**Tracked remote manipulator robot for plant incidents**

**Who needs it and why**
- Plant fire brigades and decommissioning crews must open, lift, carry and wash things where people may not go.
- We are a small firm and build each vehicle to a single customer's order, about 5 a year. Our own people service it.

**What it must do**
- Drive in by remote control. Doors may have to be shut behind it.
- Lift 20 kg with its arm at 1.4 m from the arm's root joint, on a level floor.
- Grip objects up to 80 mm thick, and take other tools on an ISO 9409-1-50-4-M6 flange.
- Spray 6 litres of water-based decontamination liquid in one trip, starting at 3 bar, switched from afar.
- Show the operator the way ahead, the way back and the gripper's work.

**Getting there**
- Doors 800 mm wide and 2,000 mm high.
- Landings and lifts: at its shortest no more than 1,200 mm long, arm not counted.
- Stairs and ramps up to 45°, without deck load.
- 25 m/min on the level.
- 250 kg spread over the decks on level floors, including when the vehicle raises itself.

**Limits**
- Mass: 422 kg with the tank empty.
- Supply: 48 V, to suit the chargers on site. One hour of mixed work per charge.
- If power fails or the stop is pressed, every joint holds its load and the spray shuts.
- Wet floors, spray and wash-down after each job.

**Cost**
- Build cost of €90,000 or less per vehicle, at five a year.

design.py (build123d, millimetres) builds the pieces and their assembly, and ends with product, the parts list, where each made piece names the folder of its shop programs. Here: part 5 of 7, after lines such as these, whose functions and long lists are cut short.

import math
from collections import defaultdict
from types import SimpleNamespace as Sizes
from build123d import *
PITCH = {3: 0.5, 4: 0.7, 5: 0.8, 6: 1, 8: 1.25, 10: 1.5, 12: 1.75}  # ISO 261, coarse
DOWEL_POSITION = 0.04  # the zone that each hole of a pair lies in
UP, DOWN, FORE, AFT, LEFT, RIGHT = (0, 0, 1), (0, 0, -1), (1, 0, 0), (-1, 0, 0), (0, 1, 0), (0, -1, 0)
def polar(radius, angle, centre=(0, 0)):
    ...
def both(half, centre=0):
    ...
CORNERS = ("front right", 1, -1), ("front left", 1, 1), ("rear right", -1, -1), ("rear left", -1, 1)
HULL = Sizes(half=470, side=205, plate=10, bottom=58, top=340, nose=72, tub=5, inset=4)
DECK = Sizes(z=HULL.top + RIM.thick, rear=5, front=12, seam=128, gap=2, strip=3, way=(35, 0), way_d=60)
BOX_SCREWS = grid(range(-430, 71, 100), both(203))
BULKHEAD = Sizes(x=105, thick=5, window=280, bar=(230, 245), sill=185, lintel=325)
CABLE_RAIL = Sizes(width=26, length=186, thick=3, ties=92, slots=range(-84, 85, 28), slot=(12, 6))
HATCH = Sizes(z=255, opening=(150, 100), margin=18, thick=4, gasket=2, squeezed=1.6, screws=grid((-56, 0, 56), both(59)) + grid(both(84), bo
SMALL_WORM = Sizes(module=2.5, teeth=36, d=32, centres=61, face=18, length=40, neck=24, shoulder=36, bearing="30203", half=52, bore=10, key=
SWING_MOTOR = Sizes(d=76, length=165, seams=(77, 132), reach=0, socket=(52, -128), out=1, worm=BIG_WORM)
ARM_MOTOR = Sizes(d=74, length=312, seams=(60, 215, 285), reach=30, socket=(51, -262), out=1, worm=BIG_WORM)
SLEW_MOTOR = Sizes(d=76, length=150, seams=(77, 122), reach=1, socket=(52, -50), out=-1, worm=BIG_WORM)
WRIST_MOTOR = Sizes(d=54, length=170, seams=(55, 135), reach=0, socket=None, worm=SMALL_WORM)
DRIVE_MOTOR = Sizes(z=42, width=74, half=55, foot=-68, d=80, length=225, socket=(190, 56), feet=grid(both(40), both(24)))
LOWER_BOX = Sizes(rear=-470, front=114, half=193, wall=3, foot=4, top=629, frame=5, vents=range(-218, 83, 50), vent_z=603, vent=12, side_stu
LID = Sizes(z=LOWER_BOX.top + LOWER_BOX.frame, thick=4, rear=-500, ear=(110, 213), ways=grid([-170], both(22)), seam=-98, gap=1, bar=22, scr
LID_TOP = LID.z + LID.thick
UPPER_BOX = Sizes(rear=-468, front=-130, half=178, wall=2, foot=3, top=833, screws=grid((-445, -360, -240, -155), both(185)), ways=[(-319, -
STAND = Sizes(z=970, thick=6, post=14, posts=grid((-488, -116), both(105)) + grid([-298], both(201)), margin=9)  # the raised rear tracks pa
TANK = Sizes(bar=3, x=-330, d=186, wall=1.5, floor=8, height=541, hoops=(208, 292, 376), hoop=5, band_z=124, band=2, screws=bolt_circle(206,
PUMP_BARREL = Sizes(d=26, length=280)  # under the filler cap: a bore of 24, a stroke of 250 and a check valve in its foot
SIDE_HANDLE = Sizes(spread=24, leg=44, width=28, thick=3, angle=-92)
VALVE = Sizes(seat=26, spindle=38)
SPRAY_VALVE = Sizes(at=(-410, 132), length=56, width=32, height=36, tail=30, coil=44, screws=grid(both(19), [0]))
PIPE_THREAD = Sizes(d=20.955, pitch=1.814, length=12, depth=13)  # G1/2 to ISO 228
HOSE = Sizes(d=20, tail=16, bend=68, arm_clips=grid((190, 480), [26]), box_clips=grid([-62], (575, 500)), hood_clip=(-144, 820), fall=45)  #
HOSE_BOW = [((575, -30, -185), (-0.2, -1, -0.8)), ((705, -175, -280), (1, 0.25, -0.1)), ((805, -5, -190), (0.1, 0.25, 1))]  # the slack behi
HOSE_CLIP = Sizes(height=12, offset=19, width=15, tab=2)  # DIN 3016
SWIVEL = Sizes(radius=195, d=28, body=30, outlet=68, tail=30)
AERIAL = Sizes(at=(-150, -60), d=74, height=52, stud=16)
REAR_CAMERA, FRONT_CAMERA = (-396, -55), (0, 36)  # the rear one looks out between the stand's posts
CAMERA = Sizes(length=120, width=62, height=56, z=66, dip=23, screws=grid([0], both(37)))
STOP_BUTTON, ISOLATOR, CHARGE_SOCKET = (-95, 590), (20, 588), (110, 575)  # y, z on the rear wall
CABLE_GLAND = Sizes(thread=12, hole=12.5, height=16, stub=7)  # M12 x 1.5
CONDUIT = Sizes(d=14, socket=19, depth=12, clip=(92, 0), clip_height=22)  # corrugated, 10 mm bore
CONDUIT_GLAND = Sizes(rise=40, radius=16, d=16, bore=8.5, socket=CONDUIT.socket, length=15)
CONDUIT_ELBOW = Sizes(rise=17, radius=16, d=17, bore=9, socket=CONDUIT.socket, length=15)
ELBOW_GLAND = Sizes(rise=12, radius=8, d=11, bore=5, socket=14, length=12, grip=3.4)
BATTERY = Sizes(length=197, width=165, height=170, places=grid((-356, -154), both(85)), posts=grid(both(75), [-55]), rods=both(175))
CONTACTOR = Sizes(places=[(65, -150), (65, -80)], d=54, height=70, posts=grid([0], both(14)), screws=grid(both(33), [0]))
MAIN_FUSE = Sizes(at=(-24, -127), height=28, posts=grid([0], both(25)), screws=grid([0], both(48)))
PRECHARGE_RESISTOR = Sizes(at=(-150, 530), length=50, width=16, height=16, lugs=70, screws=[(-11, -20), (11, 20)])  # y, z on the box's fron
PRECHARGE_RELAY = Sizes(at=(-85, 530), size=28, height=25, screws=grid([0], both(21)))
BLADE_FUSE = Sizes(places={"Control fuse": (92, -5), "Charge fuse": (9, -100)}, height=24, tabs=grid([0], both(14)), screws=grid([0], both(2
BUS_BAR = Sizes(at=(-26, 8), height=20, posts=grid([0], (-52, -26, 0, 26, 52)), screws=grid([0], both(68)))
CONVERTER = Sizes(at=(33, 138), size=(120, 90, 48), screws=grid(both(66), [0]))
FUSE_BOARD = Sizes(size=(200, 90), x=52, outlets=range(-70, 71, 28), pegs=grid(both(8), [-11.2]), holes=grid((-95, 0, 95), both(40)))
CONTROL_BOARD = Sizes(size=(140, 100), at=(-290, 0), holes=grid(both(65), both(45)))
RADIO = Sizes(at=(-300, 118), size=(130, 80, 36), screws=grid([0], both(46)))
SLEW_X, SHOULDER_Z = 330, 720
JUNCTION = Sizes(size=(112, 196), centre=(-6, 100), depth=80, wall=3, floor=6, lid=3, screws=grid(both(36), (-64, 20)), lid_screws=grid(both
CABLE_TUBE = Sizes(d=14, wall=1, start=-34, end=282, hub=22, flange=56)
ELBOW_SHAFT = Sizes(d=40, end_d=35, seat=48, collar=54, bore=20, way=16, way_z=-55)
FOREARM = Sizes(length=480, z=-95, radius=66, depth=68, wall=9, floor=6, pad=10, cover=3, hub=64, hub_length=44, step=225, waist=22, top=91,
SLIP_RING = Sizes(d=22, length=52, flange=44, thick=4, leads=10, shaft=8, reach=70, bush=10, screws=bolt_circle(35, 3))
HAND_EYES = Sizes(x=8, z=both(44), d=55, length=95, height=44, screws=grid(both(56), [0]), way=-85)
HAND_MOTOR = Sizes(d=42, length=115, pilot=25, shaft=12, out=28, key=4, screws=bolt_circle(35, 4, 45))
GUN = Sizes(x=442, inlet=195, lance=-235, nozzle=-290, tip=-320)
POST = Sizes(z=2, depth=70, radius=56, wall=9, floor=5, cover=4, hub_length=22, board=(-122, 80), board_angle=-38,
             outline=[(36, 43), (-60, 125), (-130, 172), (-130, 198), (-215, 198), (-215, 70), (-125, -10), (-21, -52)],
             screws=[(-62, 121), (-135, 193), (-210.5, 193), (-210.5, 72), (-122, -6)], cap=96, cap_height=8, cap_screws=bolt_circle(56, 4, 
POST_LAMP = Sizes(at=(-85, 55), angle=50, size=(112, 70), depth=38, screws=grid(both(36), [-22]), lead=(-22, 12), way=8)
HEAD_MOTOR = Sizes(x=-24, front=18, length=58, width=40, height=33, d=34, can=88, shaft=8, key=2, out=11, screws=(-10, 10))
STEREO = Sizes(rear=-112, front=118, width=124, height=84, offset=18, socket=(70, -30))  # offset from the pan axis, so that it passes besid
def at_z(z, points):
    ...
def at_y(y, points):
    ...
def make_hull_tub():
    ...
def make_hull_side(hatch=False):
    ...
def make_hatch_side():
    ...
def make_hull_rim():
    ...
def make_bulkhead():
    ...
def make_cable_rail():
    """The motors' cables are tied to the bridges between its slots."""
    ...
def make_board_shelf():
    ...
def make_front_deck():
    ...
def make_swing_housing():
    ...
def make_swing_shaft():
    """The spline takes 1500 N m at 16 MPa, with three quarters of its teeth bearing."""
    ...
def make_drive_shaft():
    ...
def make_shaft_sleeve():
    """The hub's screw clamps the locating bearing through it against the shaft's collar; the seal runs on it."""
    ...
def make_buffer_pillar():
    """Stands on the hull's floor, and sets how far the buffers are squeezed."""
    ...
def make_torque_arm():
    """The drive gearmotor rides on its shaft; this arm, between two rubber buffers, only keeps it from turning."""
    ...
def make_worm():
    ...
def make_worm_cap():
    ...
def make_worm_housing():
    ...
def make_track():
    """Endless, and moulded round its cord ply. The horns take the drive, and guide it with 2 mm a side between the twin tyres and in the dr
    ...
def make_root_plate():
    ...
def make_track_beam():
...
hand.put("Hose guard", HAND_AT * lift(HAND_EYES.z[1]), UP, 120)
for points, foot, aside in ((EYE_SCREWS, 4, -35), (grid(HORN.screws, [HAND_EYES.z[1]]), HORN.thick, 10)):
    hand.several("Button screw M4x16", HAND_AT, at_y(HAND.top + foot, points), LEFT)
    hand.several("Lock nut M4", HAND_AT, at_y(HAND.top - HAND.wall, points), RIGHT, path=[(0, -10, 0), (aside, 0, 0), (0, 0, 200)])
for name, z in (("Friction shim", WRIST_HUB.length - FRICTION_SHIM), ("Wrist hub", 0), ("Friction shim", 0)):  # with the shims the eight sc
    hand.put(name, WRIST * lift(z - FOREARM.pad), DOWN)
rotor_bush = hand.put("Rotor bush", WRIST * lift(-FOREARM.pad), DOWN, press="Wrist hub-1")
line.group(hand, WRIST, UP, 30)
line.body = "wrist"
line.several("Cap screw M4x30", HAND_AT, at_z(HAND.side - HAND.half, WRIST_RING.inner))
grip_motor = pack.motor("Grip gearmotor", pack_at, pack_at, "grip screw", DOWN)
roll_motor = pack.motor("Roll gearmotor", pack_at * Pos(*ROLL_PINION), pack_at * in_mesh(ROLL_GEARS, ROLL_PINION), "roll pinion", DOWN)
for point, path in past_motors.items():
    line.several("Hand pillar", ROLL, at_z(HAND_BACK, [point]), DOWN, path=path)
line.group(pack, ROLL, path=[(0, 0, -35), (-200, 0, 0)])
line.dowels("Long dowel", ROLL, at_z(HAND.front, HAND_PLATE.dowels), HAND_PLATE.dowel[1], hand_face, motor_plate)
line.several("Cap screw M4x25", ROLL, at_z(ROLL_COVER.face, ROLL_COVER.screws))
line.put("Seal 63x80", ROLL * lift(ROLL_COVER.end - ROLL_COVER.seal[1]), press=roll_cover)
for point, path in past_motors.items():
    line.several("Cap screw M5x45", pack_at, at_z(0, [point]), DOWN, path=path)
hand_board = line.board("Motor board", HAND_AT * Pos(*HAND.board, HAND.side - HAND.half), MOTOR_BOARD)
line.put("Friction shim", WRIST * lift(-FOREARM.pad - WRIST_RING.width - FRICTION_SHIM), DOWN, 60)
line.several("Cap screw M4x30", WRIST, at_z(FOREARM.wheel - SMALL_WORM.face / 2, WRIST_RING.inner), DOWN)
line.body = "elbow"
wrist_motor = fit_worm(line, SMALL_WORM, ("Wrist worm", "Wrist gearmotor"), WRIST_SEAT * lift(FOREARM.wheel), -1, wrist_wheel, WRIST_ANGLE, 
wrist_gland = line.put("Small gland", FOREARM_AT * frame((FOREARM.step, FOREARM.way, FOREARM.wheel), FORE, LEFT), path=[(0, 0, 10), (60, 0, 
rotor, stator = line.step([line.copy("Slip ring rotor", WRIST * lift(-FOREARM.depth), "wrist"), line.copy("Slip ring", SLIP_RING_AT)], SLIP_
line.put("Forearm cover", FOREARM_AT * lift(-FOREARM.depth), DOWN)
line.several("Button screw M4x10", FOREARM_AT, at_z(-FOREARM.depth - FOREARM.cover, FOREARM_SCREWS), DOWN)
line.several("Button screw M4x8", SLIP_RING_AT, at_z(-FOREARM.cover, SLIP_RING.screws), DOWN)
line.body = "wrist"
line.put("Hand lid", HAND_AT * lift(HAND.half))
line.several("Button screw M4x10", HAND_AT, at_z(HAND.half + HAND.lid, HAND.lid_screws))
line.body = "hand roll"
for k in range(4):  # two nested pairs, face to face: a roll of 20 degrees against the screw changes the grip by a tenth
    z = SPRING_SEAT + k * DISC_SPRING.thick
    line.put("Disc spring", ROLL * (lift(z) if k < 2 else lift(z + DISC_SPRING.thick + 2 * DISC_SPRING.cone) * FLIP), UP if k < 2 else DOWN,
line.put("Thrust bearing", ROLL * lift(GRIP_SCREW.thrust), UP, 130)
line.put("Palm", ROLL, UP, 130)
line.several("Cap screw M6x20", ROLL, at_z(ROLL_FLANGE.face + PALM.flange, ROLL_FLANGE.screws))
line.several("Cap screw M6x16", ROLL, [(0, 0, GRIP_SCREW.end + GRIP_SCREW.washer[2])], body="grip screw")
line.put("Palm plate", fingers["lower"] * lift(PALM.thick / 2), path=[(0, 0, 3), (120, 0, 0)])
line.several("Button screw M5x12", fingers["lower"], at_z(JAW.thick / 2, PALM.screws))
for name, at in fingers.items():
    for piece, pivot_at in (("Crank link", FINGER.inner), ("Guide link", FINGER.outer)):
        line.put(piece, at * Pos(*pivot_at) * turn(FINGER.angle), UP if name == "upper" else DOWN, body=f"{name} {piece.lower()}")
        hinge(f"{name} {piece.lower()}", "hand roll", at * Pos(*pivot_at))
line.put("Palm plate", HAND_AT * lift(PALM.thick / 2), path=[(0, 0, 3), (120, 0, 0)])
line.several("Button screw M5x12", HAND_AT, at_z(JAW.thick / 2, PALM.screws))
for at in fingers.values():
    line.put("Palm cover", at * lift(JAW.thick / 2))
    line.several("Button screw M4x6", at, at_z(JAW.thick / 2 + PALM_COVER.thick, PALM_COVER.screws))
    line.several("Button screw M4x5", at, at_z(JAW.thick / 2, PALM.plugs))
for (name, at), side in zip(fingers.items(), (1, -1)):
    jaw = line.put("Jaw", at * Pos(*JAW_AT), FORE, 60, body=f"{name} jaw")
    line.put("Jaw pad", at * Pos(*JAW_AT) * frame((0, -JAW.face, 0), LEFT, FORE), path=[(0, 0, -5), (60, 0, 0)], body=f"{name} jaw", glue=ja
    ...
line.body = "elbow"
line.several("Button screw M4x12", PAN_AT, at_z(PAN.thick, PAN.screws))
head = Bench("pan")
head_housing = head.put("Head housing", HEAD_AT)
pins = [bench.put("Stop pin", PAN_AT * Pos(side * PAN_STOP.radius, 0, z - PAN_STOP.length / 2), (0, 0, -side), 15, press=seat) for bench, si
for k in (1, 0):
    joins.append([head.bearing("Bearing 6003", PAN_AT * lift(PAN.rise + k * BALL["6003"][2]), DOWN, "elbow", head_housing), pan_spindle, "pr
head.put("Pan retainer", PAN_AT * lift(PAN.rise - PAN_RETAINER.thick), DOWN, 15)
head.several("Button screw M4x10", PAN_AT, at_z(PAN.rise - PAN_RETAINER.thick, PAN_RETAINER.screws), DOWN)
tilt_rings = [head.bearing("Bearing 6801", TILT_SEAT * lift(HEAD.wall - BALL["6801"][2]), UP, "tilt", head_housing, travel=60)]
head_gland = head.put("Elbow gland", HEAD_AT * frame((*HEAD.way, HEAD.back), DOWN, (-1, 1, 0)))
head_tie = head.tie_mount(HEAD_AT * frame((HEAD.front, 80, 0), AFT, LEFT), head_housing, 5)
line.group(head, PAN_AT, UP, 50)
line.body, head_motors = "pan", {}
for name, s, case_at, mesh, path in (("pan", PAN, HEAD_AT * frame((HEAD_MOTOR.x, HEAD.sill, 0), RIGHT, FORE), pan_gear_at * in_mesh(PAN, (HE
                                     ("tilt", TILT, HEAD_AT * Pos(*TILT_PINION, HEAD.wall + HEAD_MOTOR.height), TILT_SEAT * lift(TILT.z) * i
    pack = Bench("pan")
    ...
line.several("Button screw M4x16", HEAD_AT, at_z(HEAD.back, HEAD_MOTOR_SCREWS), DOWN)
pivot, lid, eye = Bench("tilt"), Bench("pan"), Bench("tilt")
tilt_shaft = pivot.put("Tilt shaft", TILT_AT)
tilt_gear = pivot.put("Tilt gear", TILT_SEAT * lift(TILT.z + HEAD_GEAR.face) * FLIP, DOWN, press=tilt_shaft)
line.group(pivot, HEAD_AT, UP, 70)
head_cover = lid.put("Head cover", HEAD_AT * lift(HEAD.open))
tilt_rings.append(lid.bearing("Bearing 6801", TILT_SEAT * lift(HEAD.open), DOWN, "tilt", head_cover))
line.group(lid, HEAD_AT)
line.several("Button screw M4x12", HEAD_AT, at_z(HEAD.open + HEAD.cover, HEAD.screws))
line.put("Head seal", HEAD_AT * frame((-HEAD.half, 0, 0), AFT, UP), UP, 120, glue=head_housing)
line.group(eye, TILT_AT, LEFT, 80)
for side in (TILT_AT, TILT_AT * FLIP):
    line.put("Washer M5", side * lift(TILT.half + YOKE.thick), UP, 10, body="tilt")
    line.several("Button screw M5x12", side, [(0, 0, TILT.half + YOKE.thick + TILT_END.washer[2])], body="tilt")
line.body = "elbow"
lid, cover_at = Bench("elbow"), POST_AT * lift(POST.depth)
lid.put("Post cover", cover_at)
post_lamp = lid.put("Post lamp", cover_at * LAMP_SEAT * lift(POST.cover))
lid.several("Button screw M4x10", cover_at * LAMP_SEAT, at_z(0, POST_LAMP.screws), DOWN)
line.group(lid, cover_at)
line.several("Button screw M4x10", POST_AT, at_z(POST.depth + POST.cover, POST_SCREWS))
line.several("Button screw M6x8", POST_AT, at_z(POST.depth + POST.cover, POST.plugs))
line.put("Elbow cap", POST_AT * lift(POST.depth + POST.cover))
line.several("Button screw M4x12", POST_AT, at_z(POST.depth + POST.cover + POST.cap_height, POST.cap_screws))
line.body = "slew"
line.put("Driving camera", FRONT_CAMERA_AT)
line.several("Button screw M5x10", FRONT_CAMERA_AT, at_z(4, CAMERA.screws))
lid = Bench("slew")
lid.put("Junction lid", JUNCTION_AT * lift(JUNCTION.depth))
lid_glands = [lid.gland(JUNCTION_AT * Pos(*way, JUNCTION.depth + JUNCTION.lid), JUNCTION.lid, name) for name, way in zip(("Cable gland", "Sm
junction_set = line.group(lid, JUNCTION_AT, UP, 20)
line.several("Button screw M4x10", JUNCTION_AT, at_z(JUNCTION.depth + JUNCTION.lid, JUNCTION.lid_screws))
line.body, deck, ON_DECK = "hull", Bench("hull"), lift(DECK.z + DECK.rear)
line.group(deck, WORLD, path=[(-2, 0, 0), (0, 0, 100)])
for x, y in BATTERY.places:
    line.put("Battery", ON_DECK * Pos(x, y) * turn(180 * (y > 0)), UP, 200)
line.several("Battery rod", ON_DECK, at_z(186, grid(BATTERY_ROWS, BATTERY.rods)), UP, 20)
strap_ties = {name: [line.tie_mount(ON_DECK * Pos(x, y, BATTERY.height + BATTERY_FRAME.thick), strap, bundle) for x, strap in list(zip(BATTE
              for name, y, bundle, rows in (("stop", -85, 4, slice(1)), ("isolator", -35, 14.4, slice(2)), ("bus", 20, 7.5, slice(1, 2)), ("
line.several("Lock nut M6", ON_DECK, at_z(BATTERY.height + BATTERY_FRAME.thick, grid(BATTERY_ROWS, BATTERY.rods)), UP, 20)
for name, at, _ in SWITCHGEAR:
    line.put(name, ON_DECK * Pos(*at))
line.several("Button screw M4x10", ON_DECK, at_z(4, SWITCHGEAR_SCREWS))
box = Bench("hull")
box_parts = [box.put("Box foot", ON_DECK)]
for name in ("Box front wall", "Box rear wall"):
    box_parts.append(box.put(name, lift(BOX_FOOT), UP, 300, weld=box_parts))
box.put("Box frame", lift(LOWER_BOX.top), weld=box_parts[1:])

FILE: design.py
for name, at in (("Stop button", STOP_BUTTON), ("Isolator", ISOLATOR), ("Charge socket", CHARGE_SOCKET)):
    box.put(name, frame((LOWER_BOX.rear, *at), AFT, LEFT), UP, 50)
    box.put("Panel nut", frame((LOWER_BOX.rear + LOWER_BOX.wall, *at), FORE), UP, 45)
for wall, side in zip(box_parts[1:], (-1, 1)):
    for x in LOWER_BOX.vents:
        box.put("Vent membrane", frame((x, side * (LOWER_BOX.half - LOWER_BOX.wall), LOWER_BOX.vent_z), (0, -side, 0)), UP, 10, glue=wall)
for at in (frame(at_y(-LOWER_BOX.half, [LOWER_BOX.side_stud])[0], RIGHT), frame((LOWER_BOX.rear, *LOWER_BOX.rear_stud), AFT)):  # for earthing straps
    box.bolt(at, 0, LOWER_BOX.wall)
box_clips = [box.hose_clip(frame(point, LEFT, UP), LOWER_BOX.wall) for point in at_y(LOWER_BOX.half, HOSE.box_clips)]
for name, s in (("Precharge resistor", PRECHARGE_RESISTOR), ("Precharge relay", PRECHARGE_RELAY)):
    at = frame((LOWER_BOX.front - LOWER_BOX.wall, *s.at), AFT, RIGHT)
    box.put(name, at)
    box.several("Button screw M4x8", at, at_z(4, s.screws), UP, 40)
box_set = line.group(box, WORLD, path=[(0, 0, 5), (-4, 0, 0), (0, 0, 200)])
line.several("Cap screw M5x16", WORLD, at_z(BOX_FOOT, BOX_SCREWS))
line.steps += overhanging.steps  # the arm's two gearmotors reach out over the box
lid = Bench("hull")
box_lid = lid.put("Box lid", lift(LID.z))
lid.several("Stand post", WORLD, at_z(LID_TOP, STAND.posts), UP, 20)
lid.several("Button screw M6x16", WORLD, at_z(LID.z, STAND.posts), DOWN)
control_board = lid.board("Control board", Pos(*CONTROL_BOARD.at, LID_TOP), CONTROL_BOARD)
lid.put("Radio", Pos(*RADIO.at, LID_TOP))
lid.several("Button screw M4x8", Pos(*RADIO.at, LID_TOP), at_z(4, RADIO.screws))
box_glands = [lid.gland(Pos(*way, LID_TOP), LID.thick, name, "Large gland nut") for way, name in zip(LID.ways, ("Large gland", "Bus gland"))]
lid_set = line.group(lid, WORLD)
line.several("Button screw M4x10", WORLD, at_z(LID_TOP, LID.screws))
top = Bench("hull")
hood_foot = top.put("Hood foot", lift(LID_TOP))
hood = top.put("Hood", END_VIEW, LEFT, weld=hood_foot)
for name, x, way in (("Hood rear end", UPPER_BOX.rear, DOWN), ("Hood end", UPPER_BOX.front - UPPER_BOX.wall, UP)):
    top.put(name, END_VIEW * lift(x), way, weld=[hood, hood_foot])
REAR_CAMERA_AT = Pos(*REAR_CAMERA, UPPER_BOX.top) * turn(180)
top.put("Driving camera", REAR_CAMERA_AT)
top.several("Button screw M5x12", REAR_CAMERA_AT, at_z(4, CAMERA.screws))
top.several("Nut M5", REAR_CAMERA_AT, at_z(-UPPER_BOX.wall, CAMERA.screws), DOWN, 15)
hood_glands = [top.gland(Pos(*way, UPPER_BOX.top), UPPER_BOX.wall) for way in UPPER_BOX.ways]
valve_gland = top.gland(frame((UPPER_BOX.rear, *UPPER_BOX.rear_way), AFT), UPPER_BOX.wall, "Cable gland")
top.gland(frame(at_y(UPPER_BOX.half, [UPPER_BOX.breather])[0], LEFT), UPPER_BOX.wall, "Breather")
hood_clip = top.hose_clip(frame(at_y(UPPER_BOX.half, [HOSE.hood_clip])[0], LEFT, AFT) * turn(HOSE.fall), UPPER_BOX.wall)
hood_set = line.group(top, WORLD, UP, 350)
line.several("Button screw M4x12", WORLD, at_z(LID_TOP + UPPER_BOX.foot, UPPER_BOX.screws))
line.put("Fuse hatch", lift(LID.z), path=[(0, 0, 10), (0, -420, 0)])
line.several("Button screw M4x10", WORLD, at_z(LID_TOP, LID.hatch_screws))
hatch_at = SIDE_VIEW * Pos(0, HATCH.z, -HULL.side)
for name, z in (("Hatch gasket", 0), ("Hatch cover", -HATCH.squeezed)):
    line.put(name, hatch_at * lift(z), path=[(0, 0, -15), (0, 180, 0)])
line.several("Button screw M5x16", hatch_at, at_z(-HATCH.squeezed - HATCH.thick, HATCH.screws), DOWN)

# Stand, tank and spray gun
ON_STAND = lift(STAND.z + STAND.thick)
TANK_AT = ON_STAND * Pos(TANK.x, 0, TANK.floor)
OUTLET_AT = TANK_AT * frame((-TANK.d / 2, 0, TANK.outlet), AFT, UP)
SPRAY_VALVE_AT = Pos(*SPRAY_VALVE.at, STAND.z)
stand = Bench("hull")
stand.put("Stand plate", lift(STAND.z))
spray_valve = stand.put("Spray valve", SPRAY_VALVE_AT, DOWN)
stand.several("Button screw M4x12", SPRAY_VALVE_AT, at_z(STAND.thick, SPRAY_VALVE.screws))
stand_set = line.group(stand, WORLD)
line.several("Button screw M6x16", ON_STAND, at_z(0, STAND.posts))
line.put("Aerial", ON_STAND * Pos(*AERIAL.at))
line.put("Aerial nut", Pos(*AERIAL.at, STAND.z) * FLIP, UP, 20)
tank = Bench("hull")
tank_floor = tank.put("Tank floor", TANK_AT * lift(-TANK.floor))
tank_shell = tank.put("Tank shell", TANK_AT, weld=tank_floor)
tank.put("Tank band", TANK_AT * lift(TANK.band_z) * turn(90), UP, TANK.height, weld=tank_shell)
for z in TANK.hoops:
    tank.put("Tank hoop", TANK_AT * lift(z) * turn(90), UP, TANK.height, weld=tank_shell)
tank.put("Tank crown", TANK_AT * lift(TANK.height), weld=tank_shell)
tank.put("Tank outlet", OUTLET_AT, weld=tank_shell)
tank.put("Side handle", TANK_AT * turn(SIDE_HANDLE.angle - 90) * lift(TANK.grip), LEFT, weld=tank_shell)
for angle, z in TANK.capped:  # for rinsing, and for an air line
    port_at = TANK_AT * turn(angle) * frame((TANK.d / 2, 0, z), FORE, UP)
    tank.put("Tank outlet", port_at, weld=tank_shell)
    tank.put("Port cap", port_at * lift(VALVE.seat))
tank.put("Tank pad", TANK_AT, AFT, glue=tank_shell)
tank.put("Filler cap", TANK_AT * lift(TANK.height + TANK.crown), UP, PUMP_BARREL.length + 10)
valve = tank.step([tank.copy(name, OUTLET_AT * lift(VALVE.seat), body) for name, body in (("Tank valve", "hull"), ("Valve lever", "valve"))], OUTLET_AT)
hinge("valve", "hull", OUTLET_AT * Pos(0, 24, VALVE.seat + VALVE.spindle), LEFT, range=[0, 90], holds_by=valve)
line.group(tank, WORLD)
line.singly("Button screw M5x16", TANK_AT, at_z(0, TANK.screws))
line.put("Spray gun", HAND_AT, FORE, 60, body="spray gun")
hinge("spray gun", "hand roll", ROLL * lift(GUN.x), kind="slide", range=[0, 60], loose=True)  # the jaws clamp it, and it comes free only when they open


# ---- Wiring
# 48 V, 80 A: four batteries in series, main fuse, isolator, two contactors in series, then the two fuse boards. Their 20 A outlets feed the
#   four drive motors (17.5 A), those of 10 A the swing motors, shoulder, elbow and converter (6.5 A) and the slew motor (4 A). Each of these gearmotors
#   works its own brake and reads its own encoder, and takes its orders from the CAN pair in its cable. The leads bear all four drives at their rating with the
#   converter (78 A), or all swings with the whole arm (51 A). When both are asked for, the controller slows the travel to keep to 80 A.
#   Each board's feed (AWG6, 91 A) and its studs (85 A) bear all that the main fuse lets through.
# Precharge: the first contactor closes with no load; the relay then fills the amplifiers' links through 4.7 ohm (11 A at most, 0.2 s), and the second closes once they
#   report 90% of the battery's voltage. After 0.5 s without that, or if a mirror contact shows a welded contactor, the controller does not switch on.
# 24 V, 12.5 A: from the converter through a 12 A fuse and along the bus to the post's motor board; on through 5 A to the hand's, and through 6.3 A to the wrist motor (4 A). The boards' bridges
#   drive pan and tilt (0.6 A), roll (2.25 A) and grip (2 A); they read the absolute encoders and switch the roll brake (0.25 A): 9.7 A in all.
# 12 V, 5 A: from the control board, which hangs ahead of the contactors on a 3 A fuse. Radio, rear camera, stop circuit and bus have a fuse each,
#   and each board has one of 2 A for its camera and lamp. This rail keeps the motor boards' logic and the lamps alive through a stop.
# The stop button lies in the feed of the three coils and of the spray valve (0.7 A): it cuts 48 V and 24 V, every brake falls in, and the spray shuts.
# The CAN bus ends in 120 ohm on the control board and on the hand's motor board, whose switch is closed; that on the post's board stays open.
# CAN and each video signal have a screened twisted pair of their own. The screens are grounded at the plug nearer the control board, and cut back at the other.

def two_rows(pairs):
    return [a for a, _ in pairs] + [b for _, b in pairs]


def video(k):
    return ["SPUR_12V", "GND", f"VIDEO{k}_P", f"VIDEO{k}_N"]


def bus(*cameras):
    return two_rows([("+24V", "GND"), ("+24V", "GND"), ("+12V", "GND"), ("CANH", "CANL")] + [video(k)[2:] for k in cameras])


def small_motor(k):
    return [f"M{k}_A", f"M{k}_B", "+3V3", "GND", f"ENC{k}_CLOCK", f"ENC{k}_DATA"]


TRUNK, ARM_BUS, FOREARM_BUS = bus(1, 2, 3), bus(1, 2), ["WRIST_24V", "HAND_24V", *bus(2)[2:]]
SWITCHGEAR_PORT = two_rows([("CONTROL_48V", "GND"), ("CONVERTER_24V", "GND"), ("CONVERTER_24V", "GND"), ("STOP_12V", "COIL_FEED"), ("COIL_FEED", "COIL1"), ("COIL_FEED", "COIL2"),
                            ("COIL_FEED", "PRECHARGE"), ("STOP_12V", "MIRROR1"), ("STOP_12V", "MIRROR2")])
CAN = ["CANH", "CANL"]
LAMP_PORT, BRAKE_PORT, VALVE_PORT = ["SPUR_12V", "LAMP"], ["+24V", "BRAKE"], ["COIL_FEED", "VALVE"]
RADIO_PORT = ["RADIO_12V", "GND", "TX", "RX"] + [net for k in (1, 2, 3, 4) for net in video(k)[2:]]
BUS_POWER = [("AWG20", "red", 4.85), ("AWG20", "red", 4.85), ("AWG22", "orange", 2.3)]
COLOURS = ["red", "black", "orange", "brown", "yellow", "green", "white", "blue", "grey", "violet", "pink", "white-black"]
harnesses = []


def harness(name, after, ends, runs, holds=None, **lines):
    harnesses.append({"name": name, "after": after, "ends": ends, "holds": holds or {}, "runs": runs, **lines})


def end_on(copy, by, point, out, row=None, **more):
    """Point and ways are in the piece's own coordinates."""
    at = place_of(copy)
    return {"on": copy, "by": by, "at": spot(at, point), "out": heading(at, out), **({"row": heading(at, row)} if row else {}), **more}


def ring_on(copy, s, post, out, layer=0):
    """A ring terminal on an M6 stud; `out` is in the vehicle's frame."""
    return {"on": copy, "by": "ring M6", "at": spot(place_of(copy), (*s.posts[post], s.height + 4 + 2 * layer)), "out": list(out), "row": list(UP)}


def socket_on(board, ref, **more):
    return {"board": board, "ref": ref, "keyed": "label", **more}


def motor_socket(copy, s):
    return end_on(copy, "M12 power 4", (s.socket[0], 0, s.socket[1]), (0, 0, s.out), keyed="label")


def gland_hold(copy):
    return {"by": copy, "at": spot(place_of(copy), (0, 0, CABLE_GLAND.height / 3)), "along": heading(place_of(copy))}


def elbow_hold(copy, s):
    return {"by": copy, **breakout(place_of(copy), (s.radius + 0.75 * s.length, 0, s.rise), FORE)}


def round_elbow(copy, s):
    """The way through it, from its spigot on."""
    bend = [polar(s.radius, angle, (s.radius, s.rise - s.radius)) for angle in (180, 135, 90)]
    return [spot(place_of(copy), point) for point in at_y(0, [(0, -CABLE_GLAND.stub - 3), *bend])]


def bar_tie(end, y, bundle=8):
    return {"tie": f"Cable rail-{1 + (end > 0)}", "at": [end * CABLE_RAIL.ties, y, BULKHEAD.bar[1] + CABLE_RAIL.thick + bundle / 2 + 0.3], "along": list(FORE)}


def breakout(at, point, way):
    return {"at": spot(at, point), "along": heading(at, way)}


def covered(cover, *via):
    return {"via": list(via), "cover": cover}


def pair(a, b, nets, pins, far_pins=None, kind="2xAWG26 screened twisted pair robot cable", d=2.4):
    return {"kind": kind, "d": d, "from": a, "to": b, "cores": [[net, str(near), str(far), colour, 0.1] for net, near, far, colour in zip(nets, pins, far_pins or pins, ("white", "blue"))]}


def bus_lines(a, b, nets, more=()):
    """Pin for pin: three supplies with their returns, then CAN and video."""
    rows = len(nets) // 2
    wires = [[nets[k - 1], f"{a}.{k}", f"{b}.{k}", f"{size} PTFE flex {colour}", amps] for row, (size, plus, amps) in enumerate(BUS_POWER, 1) for k, colour in ((row, plus), (row + rows, "black"))]
    return {"wires": [*wires, *more], "cables": [pair(a, b, nets[row::rows], (row + 1, row + rows + 1)) for row in range(len(BUS_POWER), rows)]}

def cable(kind, d, nets, amps, core=""):
    """Pin for pin from end a to end b; the first two cores carry the current, and may have a size of their own."""
    return [{"kind": kind, "d": d, "from": "a", "to": "b", "cores": [[net, str(k + 1), str(k + 1), COLOURS[k] + core * (k < 2), amps if k < 2 else 0.1] for k, net in enumerate(nets)]}]


def single_wire(name, net, a, b, way, size="AWG6 silicone red", amps=80, after="Converter-1"):
    harness(name, after, {"a": a, "b": b}, [["a", *way, "b"]], wires=[[net, "a.1", "b.1", size, amps]])


def outlet(end, y):
    """Number of the outlet that lies at y on the front (1) or rear (-1) fuse board."""
    return FUSE_BOARD.outlets.index(-end * y) + 1


def motor_cable(name, after, end, y, socket, amps, *way, **holds):
    k, (core, d) = outlet(end, y), (" AWG12", 9) if amps > 10 else ("", 8)
    harness(f"{name.capitalize()} cable", after, {"a": socket_on(fuse_boards[end < 0], f"J{k}"), "b": socket}, [["a", 103, "bar", *way, "b"]], {"bar": bar_tie(end, y, d), **holds},
            cables=cable("4x1.5 cable, twisted pairs", d, [f"OUT{k}", "GND", "CANH", "CANL"], amps, core))


# In the hull
for name, end, side in CORNERS:
    motor_cable(f"{name} swing", fuse_boards[1], end, 70 * side, motor_socket(motors[f"{name} swing"], SWING_MOTOR), 6.5, 185, "tie", 95, tie=swing_ties[name])
    motor_cable(f"{name} drive", fuse_boards[1], end, 42 * side, end_on(motors[f"{name} drive"], "M23 4", (*DRIVE_MOTOR.socket, 0), AFT), 17.5, 255)
motor_cable("slew", arm_set, 1, -14, motor_socket(slew_motor[0], SLEW_MOTOR), 4, 280, [250, -50, 320])
harness("Bus link", fuse_boards[1], {"a": socket_on(fuse_boards[1], "J9"), "b": socket_on(fuse_boards[0], "J8")}, [["a", 85, [0, -22, 205], "b"]], **bus_lines("a", "b", TRUNK))

# Up through the slewing ring
harness("Trunk", arm_set, {"bus": socket_on(fuse_boards[0], "J9"), "shoulder": socket_on(fuse_boards[0], f"J{outlet(1, 14)}"), "elbow": socket_on(fuse_boards[1], f"J{outlet(-1, 14)}"),
                           "power": socket_on(junction_board, "J1", fitted_in_place=True), "turret": socket_on(junction_board, "J4", fitted_in_place=True)},
        [["elbow", 145, "y1"], ["bus", 95, "y1"], ["shoulder", 80, "y1"],
         covered("braid", "y1", 31, "bar", 550, [280, 8, 300], [SLEW_X, 0, 420], [SLEW_X, 2, 505], [SLEW_X, 14, 590], "tie", 190, spot(TURRET, (45, -66, 182)), spot(JUNCTION_AT, (*JUNCTION.inlet, 0)), "y2"),
         ["y2", 42, "power"], ["y2", 55, "turret"]],
        {"y1": breakout(WORLD, (62, 14, 248), (0.95, 0, 0.3)), "bar": bar_tie(1, 14, 9), "tie": {**turret_tie, "after": turret_tie["tie"]}, "y2": breakout(JUNCTION_AT, (-14, 66, 48), (0, -0.6, 0.8))},
        **bus_lines("bus", "turret", TRUNK, [[f"OUT{outlet(1, 14)}>SHOULDER_48V", "shoulder.1", "power.1", "AWG16 PTFE red", 6.5], ["GND", "shoulder.2", "power.2", "AWG16 PTFE black", 6.5],
                                             ["GND", "elbow.2", "power.3", "AWG16 PTFE black", 6.5], [f"OUT{outlet(-1, 14)}>ELBOW_48V", "elbow.1", "power.4", "AWG16 PTFE red", 6.5]]))

# Along the shoulder's axis, up the upper arm and out through the elbow shaft
harness("Upper arm harness", head_board, {"a": socket_on(junction_board, "J5"), "b": socket_on(head_board, "J1", fitted_in_place=True)},
        [["a", 150, *round_elbow(side_gland, CONDUIT_GLAND), "gland"],
         covered("conduit 10", "gland", 31, "clip", 67, "mouth"),
         covered("braid", "mouth", 415, *round_elbow(conduit_elbow, CONDUIT_ELBOW)[::-1], spot(TURRET, (0, 0, CABLE_TUBE.end)), "t0", 138, "t1"),
         covered("braid", "t1", 310, "t2", 580, spot(ELBOW, (-68, 5, -58)), spot(ELBOW, (-35, 0, ELBOW_SHAFT.way_z)), spot(ELBOW, (-12, 0, ELBOW_SHAFT.way_z)), spot(ELBOW, (0, 4, -30)), spot(POST_AT, (0, 4, 28)), spot(POST_AT, (-30, 32, 58)), "b")],
        {"gland": elbow_hold(side_gland, CONDUIT_GLAND), "clip": {"by": conduit_clip, **breakout(place_of(conduit_clip), (0, 0, CONDUIT.clip_height), FORE)}, "mouth": elbow_hold(conduit_elbow, CONDUIT_ELBOW),
         "t0": shoulder_tie, "t1": upper_arm_ties[0], "t2": upper_arm_ties[1]}, **bus_lines("a", "b", ARM_BUS))

# Back through the elbow shaft and along the forearm; a slip ring takes the hand's lines across the wrist, which is too short to twist them in
HAND_POWER = [("+24V", "AWG20 PTFE flex red", 4.5), ("GND", "AWG20 PTFE flex black", 4.5), ("+12V", "AWG22 PTFE flex orange", 0.8), ("GND", "AWG22 PTFE flex black", 0.8)]
harness("Forearm harness", stator,
        {"post": socket_on(head_board, "J2", fitted_in_place=True), "ring": end_on(stator, "solder", (-SLIP_RING.d / 2, 0, SLIP_RING.leads), AFT, LEFT, pitch=1.6, fitted_in_place=True),
         "wrist": end_on(wrist_motor[0], "lead", (SMALL_WORM.centres - FOREARM.way, 0, -WRIST_MOTOR.length), DOWN, LEFT, pitch=1.6)},
        [covered("braid", "post", 510, spot(POST_AT, (-40, 12, 58)), spot(POST_AT, (3, -4, 28)), spot(ELBOW, (4, -3, -60)), spot(FOREARM_AT, (-3, 0, -40)), spot(FOREARM_AT, (25, -12, -62)), "t1", 30.5, "y"),
         ["y", 140, "gland", 28, "wrist"], covered("braid", "y", 250, "t2", 112, "ring")],
        {"t1": forearm_ties[0], "y": breakout(FOREARM_AT, (140, -48, -54), FORE), "gland": gland_hold(wrist_gland), "t2": forearm_ties[1]},
        wires=[["WRIST_24V", "post.1", "wrist.1", "AWG20 PTFE flex red", 4], ["GND", "post.6", "wrist.2", "AWG20 PTFE flex black", 4],
               *[[net.replace("+24V", "HAND_24V"), f"post.{pin}", f"ring.{k}", *wire] for k, (pin, (net, *wire)) in enumerate(zip((2, 7, 3, 8), HAND_POWER), 1)]],
        cables=[pair("post", "wrist", CAN, (4, 9), (3, 4)), pair("post", "ring", CAN, (4, 9), (5, 6)), pair("post", "ring", video(2)[2:], (5, 10), (7, 8))])
harness("Wrist harness", stator, {"ring": end_on(rotor, "lead", (0, 0, SLIP_RING.reach), UP, LEFT, pitch=0.9), "hand": socket_on(hand_board, "J1", fitted_in_place=True)},
        [["ring", 78, spot(WRIST, (-22, 0, 32)), "tie", 90, "hand"]], {"tie": hand_tie},
        wires=[[net, f"ring.{k}", f"hand.{pin}", *wire] for k, (pin, (net, *wire)) in enumerate(zip((2, 8, 3, 9), HAND_POWER), 1)],
        cables=[pair("ring", "hand", CAN, (5, 6), (4, 10)), pair("ring", "hand", video(1)[2:], (7, 8), (5, 11))])


def leads(a, b, nets, amps, size="AWG26 PTFE"):
    return [[net, f"{a}.{k + 1}", f"{b}.{k + 1}", f"{size} {COLOURS[k]}", amps if k < 2 else 0.1] for k, net in enumerate(nets)]


# In the hand
for k, (name, motor, amps) in enumerate((("Grip", grip_motor, 2), ("Roll", roll_motor, 2.25)), 1):
    harness(f"{name} motor leads", hand_board, {"a": socket_on(hand_board, f"J{k + 2}"), "b": end_on(motor[0], "lead", (0, 0, -HAND_MOTOR.length), DOWN, LEFT, pitch=1.5)}, [["a", 130, "b"]], wires=leads("a", "b", small_motor(k), amps, "AWG24 PTFE"))
harness("Roll brake leads", hand_board, {"a": socket_on(hand_board, "J7"), "b": end_on(roll_motor[0], "lead", (12, 0, -HAND_MOTOR.length), DOWN, LEFT, pitch=1.5)}, [covered("twisted", "a", 130, "b")], wires=leads("a", "b", BRAKE_PORT, 0.25, "AWG22 PTFE"))
for copy, ref, nets, gland, length in (("Hand lamp-1", "J6", LAMP_PORT, hand_glands[0], 135), ("Hand camera-1", "J5", video(1), hand_glands[1], 160)):
    harness(f"{copy[:-2]} lead", hand_board, {"a": socket_on(hand_board, ref, fitted_in_place=True), "b": end_on(copy, "lead", (-HAND_EYES.length / 2, 0, HAND_EYES.height), AFT)},
            [["a", length, "gland", 70, "b"]], {"gland": gland_hold(gland)}, cables=cable(f"{len(nets)}x0.14 cable, twisted pairs", 3.4, nets, 0.5))

# Up through the pan spindle: loose fine-stranded wires take the pan between two ties 180 apart on its axis, 950 degrees a metre
harness("Head harness", head_set,
        {"m1": socket_on(head_board, "J3", fitted_in_place=True), "m2": socket_on(head_board, "J4", fitted_in_place=True), "video": socket_on(head_board, "J5", fitted_in_place=True),
         **{name: end_on(motor[0], "lead", (HEAD_MOTOR.front, 0, -HEAD_MOTOR.height / 2), FORE, LEFT, pitch=1.2) for name, motor in head_motors.items()},
         "camera": end_on("Stereo camera-1", "M8 4", (STEREO.rear - 6, *STEREO.socket), AFT, fitted_in_place=True)},
        [*[[end, length, spot(POST_AT, (-178, 76, 52)), "y1"] for end, length in (("m1", 115), ("m2", 100), ("video", 135))], ["y1", 200, spot(PAN_AT, (0, 0, -10)), spot(PAN_AT, (0, 0, 44)), "y2"], ["y2", 55, "pan"], ["y2", 55, "tilt"],
         ["y2", 70, *round_elbow(head_gland, ELBOW_GLAND), "gland"], covered("sleeve", "gland", 380, spot(HEAD_AT, (-70, 175, -38)), spot(HEAD_AT, (-150, 270, -30)), "camera")],
        {"y1": post_tie, "y2": head_tie, "gland": elbow_hold(head_gland, ELBOW_GLAND)},
        wires=leads("m1", "pan", small_motor(1), 0.6, "AWG24 PTFE flex") + leads("m2", "tilt", small_motor(2), 0.6, "AWG24 PTFE flex") + leads("video", "camera", video(1)[:2], 0.8, "AWG26 PTFE flex"),
        cables=[pair("video", "camera", video(1)[2:], (3, 4), kind="2xAWG28 screened twisted pair robot cable", d=2)])
harness("Post lamp lead", head_set, {"a": socket_on(head_board, "J6", fitted_in_place=True), "b": end_on(post_lamp, "lead", (*POST_LAMP.lead, -POST.cover - 1), DOWN, FORE, pitch=1.5)}, [["a", 120, "b"]],
        wires=leads("a", "b", LAMP_PORT, 0.5))

# On the turret
for joint, ref, gland in (("shoulder", "J2", lid_glands[2]), ("elbow input", "J3", lid_glands[0])):
    name = joint.split()[0]
    harness(f"{name.title()} motor cable", motors[joint], {"a": socket_on(junction_board, ref, after=junction_board, fitted_in_place=True), "b": motor_socket(motors[joint], ARM_MOTOR)},
            [covered("twisted", "a", 115, "gland"), covered("sleeve", "gland", 140, "b")], {"gland": gland_hold(gland)},
            wires=leads("a", "b", [f"{name.upper()}_48V", "GND"], 6.5, "AWG16 PTFE"), cables=[pair("a", "b", CAN, (3, 4), kind="2xAWG22 screened twisted pair cable", d=3)])


def camera_lead(copy):
    way = polar(1, 180 - CAMERA.dip)
    return end_on(copy, "lead", (way[0] * CAMERA.length / 2, 0, CAMERA.z + way[1] * CAMERA.length / 2), (way[0], 0, way[1]))


harness("Front camera lead", junction_set, {"a": socket_on(junction_board, "J6", after=junction_board, fitted_in_place=True), "b": camera_lead("Driving camera-1")},
        [["a", 80, "gland", 450, spot(TURRET, (235, 24, 60)), spot(TURRET, (225, 5, 20)), spot(TURRET, (190, 60, -14)), spot(TURRET, (140, 180, -5)), "b"]], {"gland": gland_hold(lid_glands[1])}, cables=cable("4x0.14 cable, twisted pairs", 3.4, video(3), 0.2))

# In the battery box
single_wire("Battery link 1", "CELLS_12V", ring_on("Battery-4", BATTERY, 1, AFT), ring_on("Battery-2", BATTERY, 0, FORE), [30])
single_wire("Battery link 2", "CELLS_24V", ring_on("Battery-2", BATTERY, 1, RIGHT), ring_on("Battery-1", BATTERY, 0, LEFT), [270])
single_wire("Battery link 3", "CELLS_36V", ring_on("Battery-1", BATTERY, 1, FORE), ring_on("Battery-3", BATTERY, 0, AFT), [30])
single_wire("Battery plus lead", "BATTERY_48V", ring_on("Battery-3", BATTERY, 1, FORE), ring_on("Main fuse-1", MAIN_FUSE, 0, FORE), [200, [10, -150, 440]])
single_wire("Battery minus lead", "GND", ring_on("Battery-4", BATTERY, 0, FORE), ring_on("Bus bar-1", BUS_BAR, 4, FORE), [230, [10, 80, 440]], "AWG6 silicone black")
single_wire("Contactor link", "BETWEEN_48V", ring_on("Contactor-1", CONTACTOR, 1, LEFT), ring_on("Contactor-2", CONTACTOR, 0, RIGHT), [20])


def fuse_tab(copy, k):
    return end_on(copy, "spade 6.3", (*BLADE_FUSE.tabs[k], BLADE_FUSE.height), UP, FORE)


single_wire("Control fuse feed", "SWITCHED_48V", ring_on("Contactor-1", CONTACTOR, 0, (0.7, 0.7, 0), 1), fuse_tab("Control fuse-1", 0), [175, [98, -90, 440]], "2.5 mm2 silicone red", 1.5)
single_wire("Charge fuse feed", "FUSED_48V", ring_on("Main fuse-1", MAIN_FUSE, 1, LEFT, 1), fuse_tab("Charge fuse-1", 1), [90, [-5, -70, 420]], "2.5 mm2 silicone red", 8)
resistor_lugs = [end_on("Precharge resistor-1", "solder", (0, y, PRECHARGE_RESISTOR.height / 2), way) for y, way in zip(both(PRECHARGE_RESISTOR.lugs / 2), (RIGHT, LEFT))]
relay_tabs = [end_on("Precharge relay-1", "spade 6.3", (0, y, PRECHARGE_RELAY.height), UP, FORE) for y in both(9)]
for name, net, a, b, length in (("feed", "BETWEEN_48V", ring_on("Contactor-1", CONTACTOR, 1, (0.8, 0.6, 0), 1), resistor_lugs[0], 85), ("link", "LIMITED_48V", resistor_lugs[1], relay_tabs[1], 135),
                                ("lead", "+48V", relay_tabs[0], ring_on("Contactor-2", CONTACTOR, 1, AFT, 2), 135)):
    single_wire(f"Precharge {name}", net, a, b, [length], "2.5 mm2 silicone red", 1, box_set)
harness("Isolator leads", box_set, {"fuse": ring_on("Main fuse-1", MAIN_FUSE, 1, (-0.4, 0.9, 0)), "contactor": ring_on("Contactor-1", CONTACTOR, 0, AFT), "switch": end_on("Isolator-1", "screw", (0, 0, -40), DOWN, FORE, pitch=9)},
        [["fuse", 220, [-35, -60, 450], [-30, -40, 520], "y"], ["contactor", 240, "y"], ["y", 72, "t2", 210, "t1", 115, "switch"]],
        {"y": breakout(WORLD, (-85, -35, 548), FORE), "t1": strap_ties["isolator"][0], "t2": strap_ties["isolator"][1]},
        wires=[["FUSED_48V", "fuse.1", "switch.1", "AWG6 silicone red", 80], ["SWITCHED_48V", "switch.2", "contactor.1", "AWG6 silicone red", 80]])
harness("Charging leads", box_set, {"fuse": fuse_tab("Charge fuse-1", 0), "minus": ring_on("Bus bar-1", BUS_BAR, 3, (0.8, 0.6, 0)), "socket": end_on("Charge socket-1", "solder", (0, 0, -24), DOWN, FORE, pitch=7)},
        [["fuse", 235, "y"], ["minus", 155, "y"], ["y", 140, "t2", 210, "t1", 110, "socket"]], {"y": breakout(WORLD, (-30, 60, 510), UP), "t1": strap_ties["charge"][0], "t2": strap_ties["charge"][1]},
        wires=[["CHARGE_48V", "fuse.1", "socket.1", "1.5 mm2 red", 8], ["GND", "minus.1", "socket.2", "1.5 mm2 black", 8]])
for k, (name, end, length) in enumerate((("Front", 1, 140), ("Rear", -1, 195))):
    x, y = DECK.way[0] + 10 * end, -14
    studs = {pole: socket_on(fuse_boards[k], ref, by="ring M5", out=[0, -end, 0], after=fuse_boards[1]) for pole, ref in (("live", "J7"), ("ground", "J10"))}
    harness(f"{name} feed", "Converter-1", {"plus": ring_on("Contactor-2", CONTACTOR, 1, (-0.7 * k, 1 - 0.3 * k, 0), k), "minus": ring_on("Bus bar-1", BUS_BAR, 1 - k, FORE), **studs},
            [["plus", 130, "y1"], ["minus", 92, "y1"], ["y1", length, "y2"], ["y2", 150, "live"], ["y2", 150, "ground"]],
            {"y1": breakout(WORLD, (x, y, 335), DOWN), "y2": breakout(WORLD, (end * 55, -end * 120, 270), (0, -0.8 * end, -0.6))},
            wires=[["+48V", "plus.1", "live.1", "AWG6 silicone red", 61], ["GND", "minus.1", "ground.1", "AWG6 silicone black", 61]])
harness("Converter feed", "Converter-1", {"a": socket_on(fuse_boards[1], f"J{outlet(-1, -14)}", after=fuse_boards[1]), "b": end_on("Converter-1", "pluggable 5.08 2", (0, -CONVERTER.size[1] / 2, 16), RIGHT, FORE)},
        [["a", 285, [-30, -10, 260], [35, 16, 340], "b"]], wires=leads("a", "b", [f"OUT{outlet(-1, -14)}", "GND"], 6.5, "1.5 mm2"))

# From the control board
harness("Switchgear harness", lid_set,
        {"board": socket_on(control_board, "J1", fitted_in_place=True), "fuse": {**fuse_tab("Control fuse-1", 1), "after": box_set}, "minus": {**ring_on("Bus bar-1", BUS_BAR, 2, FORE), "after": box_set},
         "converter": end_on("Converter-1", "pluggable 5.08 4", (40, -CONVERTER.size[1] / 2, 16), RIGHT, FORE, after=box_set), "stop": end_on("Stop button-1", "ferrule", (0, 0, -40), DOWN, FORE, pitch=8, after=box_set),
         **{f"k{k}": end_on(f"Contactor-{k}", "lead", (-17, 0, CONTACTOR.height), UP, LEFT, pitch=3) for k in (1, 2)},
         "relay": end_on("Precharge relay-1", "spade 6.3", (0, 0, PRECHARGE_RELAY.height), UP, FORE, pitch=18, after=box_set)},
        [covered("sleeve", "board", 100, "gland", 40, "y1"), ["y1", 235, "tie", 95, "stop"], covered("braid", "y1", 260, "y2"),
         *[["y2", length, end] for end, length in (("fuse", 125), ("minus", 160), ("converter", 185), ("k1", 170), ("k2", 110), ("relay", 105))]],
        {"gland": gland_hold(box_glands[0]), "y1": breakout(WORLD, (*LID.ways[0], 605), DOWN), "tie": {**strap_ties["stop"][0], "after": box_set}, "y2": breakout(WORLD, (55, -15, 500), DOWN)},
        wires=[[net, f"board.{k}", to, f"AWG{18 if amps > 4 else 20 if amps > 0.1 else 24} {colour}", amps] for k, (net, (to, colour, amps)) in enumerate(zip(SWITCHGEAR_PORT, two_rows([
            (("fuse.1", "red", 1.5), ("minus.1", "black", 1.5)), (("converter.1", "orange", 4.85), ("converter.3", "black", 4.85)), (("converter.2", "orange", 4.85), ("converter.4", "black", 4.85)),
            (("stop.1", "yellow", 1.2), ("stop.2", "white", 1.2)), (("k1.1", "white", 0.25), ("k1.2", "blue", 0.25)), (("k2.1", "white", 0.25), ("k2.2", "violet", 0.25)),
            (("relay.1", "white", 0.13), ("relay.2", "brown", 0.13)), (("k1.3", "yellow", 0.01), ("k1.4", "grey", 0.01)), (("k2.3", "yellow", 0.01), ("k2.4", "pink", 0.01))])), 1)])
harness("Control bus", lid_set, {"a": socket_on(control_board, "J2", fitted_in_place=True), "b": socket_on(fuse_boards[1], "J8", after=fuse_boards[1])},
        [covered("sleeve", "a", 100, "gland", 150, [-195, 20, 575], "tie", 525, [-20, 20, 520], [18, 16, 400], [18, 16, 340], [-15, 28, 250], "b")], {"gland": gland_hold(box_glands[1]), "tie": {**strap_ties["bus"][0], "after": box_set}}, **bus_lines("a", "b", TRUNK))
harness("Radio cable", "Radio-1", {"a": socket_on(control_board, "J3"), "b": end_on("Radio-1", "D-sub 15", (-RADIO.size[0] / 2, 0, 20), AFT, LEFT)}, [covered("braid", "a", 180, [-420, 70, 680], "b")],
        wires=leads("a", "b", RADIO_PORT[:4], 0.7), cables=[pair("a", "b", RADIO_PORT[k:k + 2], (k + 1, k + 2)) for k in range(4, len(RADIO_PORT), 2)])
harness("Rear camera lead", hood_set, {"a": socket_on(control_board, "J4", fitted_in_place=True, after=lid_set), "b": camera_lead("Driving camera-2")},
        [["a", 260, "gland", 105, "b"]], {"gland": gland_hold(hood_glands[0])}, cables=cable("4x0.14 cable, twisted pairs", 3.4, video(4), 0.2))
harness("Spray valve lead", hood_set, {"a": socket_on(control_board, "J5", fitted_in_place=True, after=lid_set),
                                       "b": end_on(spray_valve, "lead", (-SPRAY_VALVE.width / 2, -(SPRAY_VALVE.width + SPRAY_VALVE.coil) / 2, -SPRAY_VALVE.height / 2), AFT, after=stand_set)},
        [["a", 300, [-420, 110, 720], "gland", 375, [-533, 150, 724], [-496, 150, 810], [-465, 125, 880], "b"]], {"gland": gland_hold(valve_gland)}, cables=cable("2x0.34 cable", 4.6, VALVE_PORT, 0.7))
harness("Aerial cable", hood_set, {"a": end_on("Radio-1", "SMA", (RADIO.size[0] / 2, -20, 20), FORE, after=lid_set), "b": end_on("Aerial-1", "SMA", (0, 0, -14), DOWN, after="Aerial nut-1", fitted_in_place=True)},
        [["a", 320, "gland", 125, "b"]], {"gland": gland_hold(hood_glands[1])}, cables=[{"kind": "RG316D coax", "d": 3, "from": "a", "to": "b", "amps": 0.1}])


# ---- Product

ALUMINIUM, SHEET, STEEL, ALLOY = "aluminium 6061-T6", "aluminium 5052-H32", "structural steel S355", "alloy steel 42CrMo4"
STAINLESS, BRONZE = "stainless steel 304", "phosphor bronze"
BLUE, BLACK, OLIVE, GREY, HAND_GREY, HUB_BROWN = "#232f86 paint", "#1d1e1f paint", "#34322b paint", "#3b3e43 paint", "#56544f paint", "#3d3428 paint"
ANODISED, BRIGHT, POLISHED = "anodised aluminium", "bright steel", "stainless steel"

def placed(name, piece):
    return [at * piece for at in places[name]]


def made(folder, material, finish, **more):
    return {"folder": folder, "material": material, "finish": finish, **more}


def bought(name, *looks, **more):
    return {"bought": name, **dict(zip(("material", "finish", "grams"), looks)), **more}


def male(d, pitch, start, end):
    return {"male": True, "d": d, "pitch": pitch, "from": [0, 0, start], "to": [0, 0, end]}


def female(d, points, face, depth, pitch=None):
    return [{"male": False, "d": d, "pitch": pitch or PITCH[d], "from": list(p), "to": [v - depth * f for v, f in zip(p, face)]} for p in points]


def dowel_holes(face, *axes):
    """`face` is a point of the joint's face, the others lie on the holes' axes."""
    return {"general": "ISO 2768-mK", "datums": [face], "features": [{"at": point, "size": "H7", "position": DOWEL_POSITION} for point in axes]}


def through(body, at, point, way):
    return [body, spot(at, point), heading(at, way)]


def in_clip(body, clip):
    return through(body, place_of(clip), (0, HOSE_CLIP.offset, HOSE_CLIP.height), AFT)


PIPE_SOCKET = female(PIPE_THREAD.d, [(0, 0, 0)], DOWN, PIPE_THREAD.depth, PIPE_THREAD.pitch)

# A short hose leads to the spray valve under the stand. The long one is clipped down the boxes' far side, under the sweep of the turret's motors, and rolls in a U
# beside the pedestal to the swivel, which draws it round at either end of the slew. From there a third runs up the far side of the upper arm and in a free arch to the gun.
# Past its last clip 1450 are free, with a bow behind the elbow that the arm draws out: stretched, with the gun rolled away and the bend into its inlet, it takes 1380
inlet, outflow = [through("hull", SPRAY_VALVE_AT, (x, 0, -SPRAY_VALVE.height / 2), FORE) for x in both(SPRAY_VALVE.length / 2 + SPRAY_VALVE.tail)]
feed_hose = [through("hull", OUTLET_AT, (0, 0, 106), UP), through("hull", WORLD, (-570, 65, 995), (0.1, 1, -0.6)), inlet]
lane, low = LOWER_BOX.half + HOSE_CLIP.height - SWIVEL.radius, -SWIVEL.outlet - 2 * HOSE.bend
slew_hose = [outflow, through("hull", WORLD, (-255, 152, 925), (1, 0.4, -0.5)), in_clip("hull", hood_clip), through("hull", place_of(box_clips[0]), (70, HOSE_CLIP.offset, HOSE_CLIP.height), AFT),
             *[in_clip("hull", clip) for clip in box_clips],
             *[through("hull", SWIVEL_AT, point, way) for point, way in (((-290, lane, low), FORE), ((150, lane, low), FORE), ((150 + HOSE.bend, lane / 2, low + HOSE.bend), UP))],
             through("slew", SWIVEL_AT, (150, 0, -SWIVEL.outlet), AFT), through("swivel", SWIVEL_AT, (SWIVEL.d / 2 + SWIVEL.tail, 0, -SWIVEL.outlet), AFT)]
hose = [through("slew", SWIVEL_AT, (0, 0, 12 + SWIVEL.tail), UP), *[in_clip("shoulder", clip) for clip in arm_clips],
        *[through("shoulder", SHOULDER, *point) for point in HOSE_BOW], through("elbow", ELBOW, (-4, 174, -80), (0.35, 1, 0.15)), through("wrist", WORLD, (800, 105, 1706), (1, -0.15, 0)),
        through("spray gun", HAND_AT, (GUN.x - 10, GUN.inlet, 0), RIGHT)]
guys = [[through("hull", TANK_AT, (*polar(TANK.neck / 2 + 3, angle), TANK.height + TANK.crown - 3), (*polar(1, angle), -0.1)),
         through("hull", TANK_AT, (*polar(TANK.d / 2 - 5, angle), TANK.height + 14), (*polar(1, angle), -0.1)), through("hull", TANK_AT, (*polar(TANK.d / 2 + 10, angle), TANK.height), (*polar(0.2, angle), -1)),
         through("hull", TANK_AT, (*polar(reach, angle), -TANK.floor), (*polar(0.2, angle), -1))]
        for angle, reach in TANK.guys]


if __name__ == "__main__":
    assembly = Compound(children=[
        *placed("Hull tub", make_hull_tub()),  # Hull tub
        *placed("Hull side", make_hull_side()),  # Hull side
        *placed("Hatch side", make_hatch_side()),  # Hatch side
        *placed("Bulkhead", make_bulkhead()),  # Bulkhead
        *placed("Board shelf", make_board_shelf()),  # Board shelf
        *placed("Cable rail", make_cable_rail()),  # Cable rail
        *placed("Hull rim", make_hull_rim()),  # Hull rim
        *placed("Swing housing", make_swing_housing()),  # Swing housing
        *placed("Swing shaft", make_swing_shaft()),  # Swing shaft
        *placed("Worm wheel", make_worm_wheel()),  # Worm wheel
        *placed("Worm housing", make_worm_housing()),  # Worm housing
        *placed("Worm", make_worm()),  # Worm
        *placed("Worm cap", make_worm_cap()),  # Worm cap
        *placed("Drive shaft", make_drive_shaft()),  # Drive shaft
        *placed("Shaft sleeve", make_shaft_sleeve()),  # Shaft sleeve
        *placed("Torque arm", make_torque_arm()),  # Torque arm
        *placed("Buffer pillar", make_buffer_pillar()),  # Buffer pillar
        *placed("Track beam", make_track_beam()),  # Track beam
        *placed("Root plate", make_root_plate()),  # Root plate
        *placed("Idler fork", make_idler_fork()),  # Idler fork
        *placed("Guide bar", make_guide_bar()),  # Guide bar
        *placed("Tension block", make_tension_block()),  # Tension block
        *placed("Idler slide", make_idler_slide()),  # Idler slide
        *placed("Idler axle", make_idler_axle()),  # Idler axle
        *placed("Idler hub", make_idler_hub()),  # Idler hub
        *placed("Idler sleeve", make_idler_sleeve()),  # Idler sleeve
        *placed("Tyre", make_tyre()),  # Tyre
        *placed("Idler cap", make_idler_cap()),  # Idler cap
        *placed("Wheel bracket", make_wheel_bracket()),  # Wheel bracket
        *placed("Wheel axle", make_wheel_axle()),  # Wheel axle
        *placed("Wheel hub", make_wheel_hub()),  # Wheel hub
        *placed("Roller pin", make_roller_pin()),  # Roller pin
        *placed("Return roller", make_return_roller()),  # Return roller
        *placed("Drive hub", make_drive_hub()),  # Drive hub
        *placed("Tooth disc", make_tooth_disc()),  # Tooth disc
        *placed("Drive rim", make_drive_rim()),  # Drive rim
        *placed("Wheel cover", make_wheel_cover()),  # Wheel cover
        *placed("Track", make_track()),  # Track
        *placed("Fuse board", make_fuse_board()),  # Fuse board
        *placed("Front deck", make_front_deck()),  # Front deck
        *placed("Hose fence", make_hose_fence()),  # Hose fence
        *placed("Case back", make_case_back()),  # Case back
        *placed("Upper arm", make_upper_arm()),  # Upper arm
        *placed("Elbow drive shaft", make_elbow_drive_shaft()),  # Elbow drive shaft
        *placed("Sprocket", make_sprocket()),  # Sprocket
        *placed("Gear case", make_gear_case()),  # Gear case
        *placed("Elbow worm wheel", make_elbow_worm_wheel()),  # Elbow worm wheel
        *placed("Wheel spacer", make_wheel_spacer()),  # Wheel spacer
        *placed("Case plate", make_case_plate()),  # Case plate
        *placed("Round cover", make_round_cover()),  # Round cover
        *placed("Tube holder", make_tube_holder()),  # Tube holder
        *placed("Cable tube", make_cable_tube()),  # Cable tube
        *placed("Worm spacer", make_worm_spacer()),  # Worm spacer
        *placed("Junction box", make_junction_box()),  # Junction box
        *placed("Junction board", make_junction_board()),  # Junction board
        *placed("Turret base", make_turret_base()),  # Turret base
        *placed("Swivel arm", make_swivel_arm()),  # Swivel arm
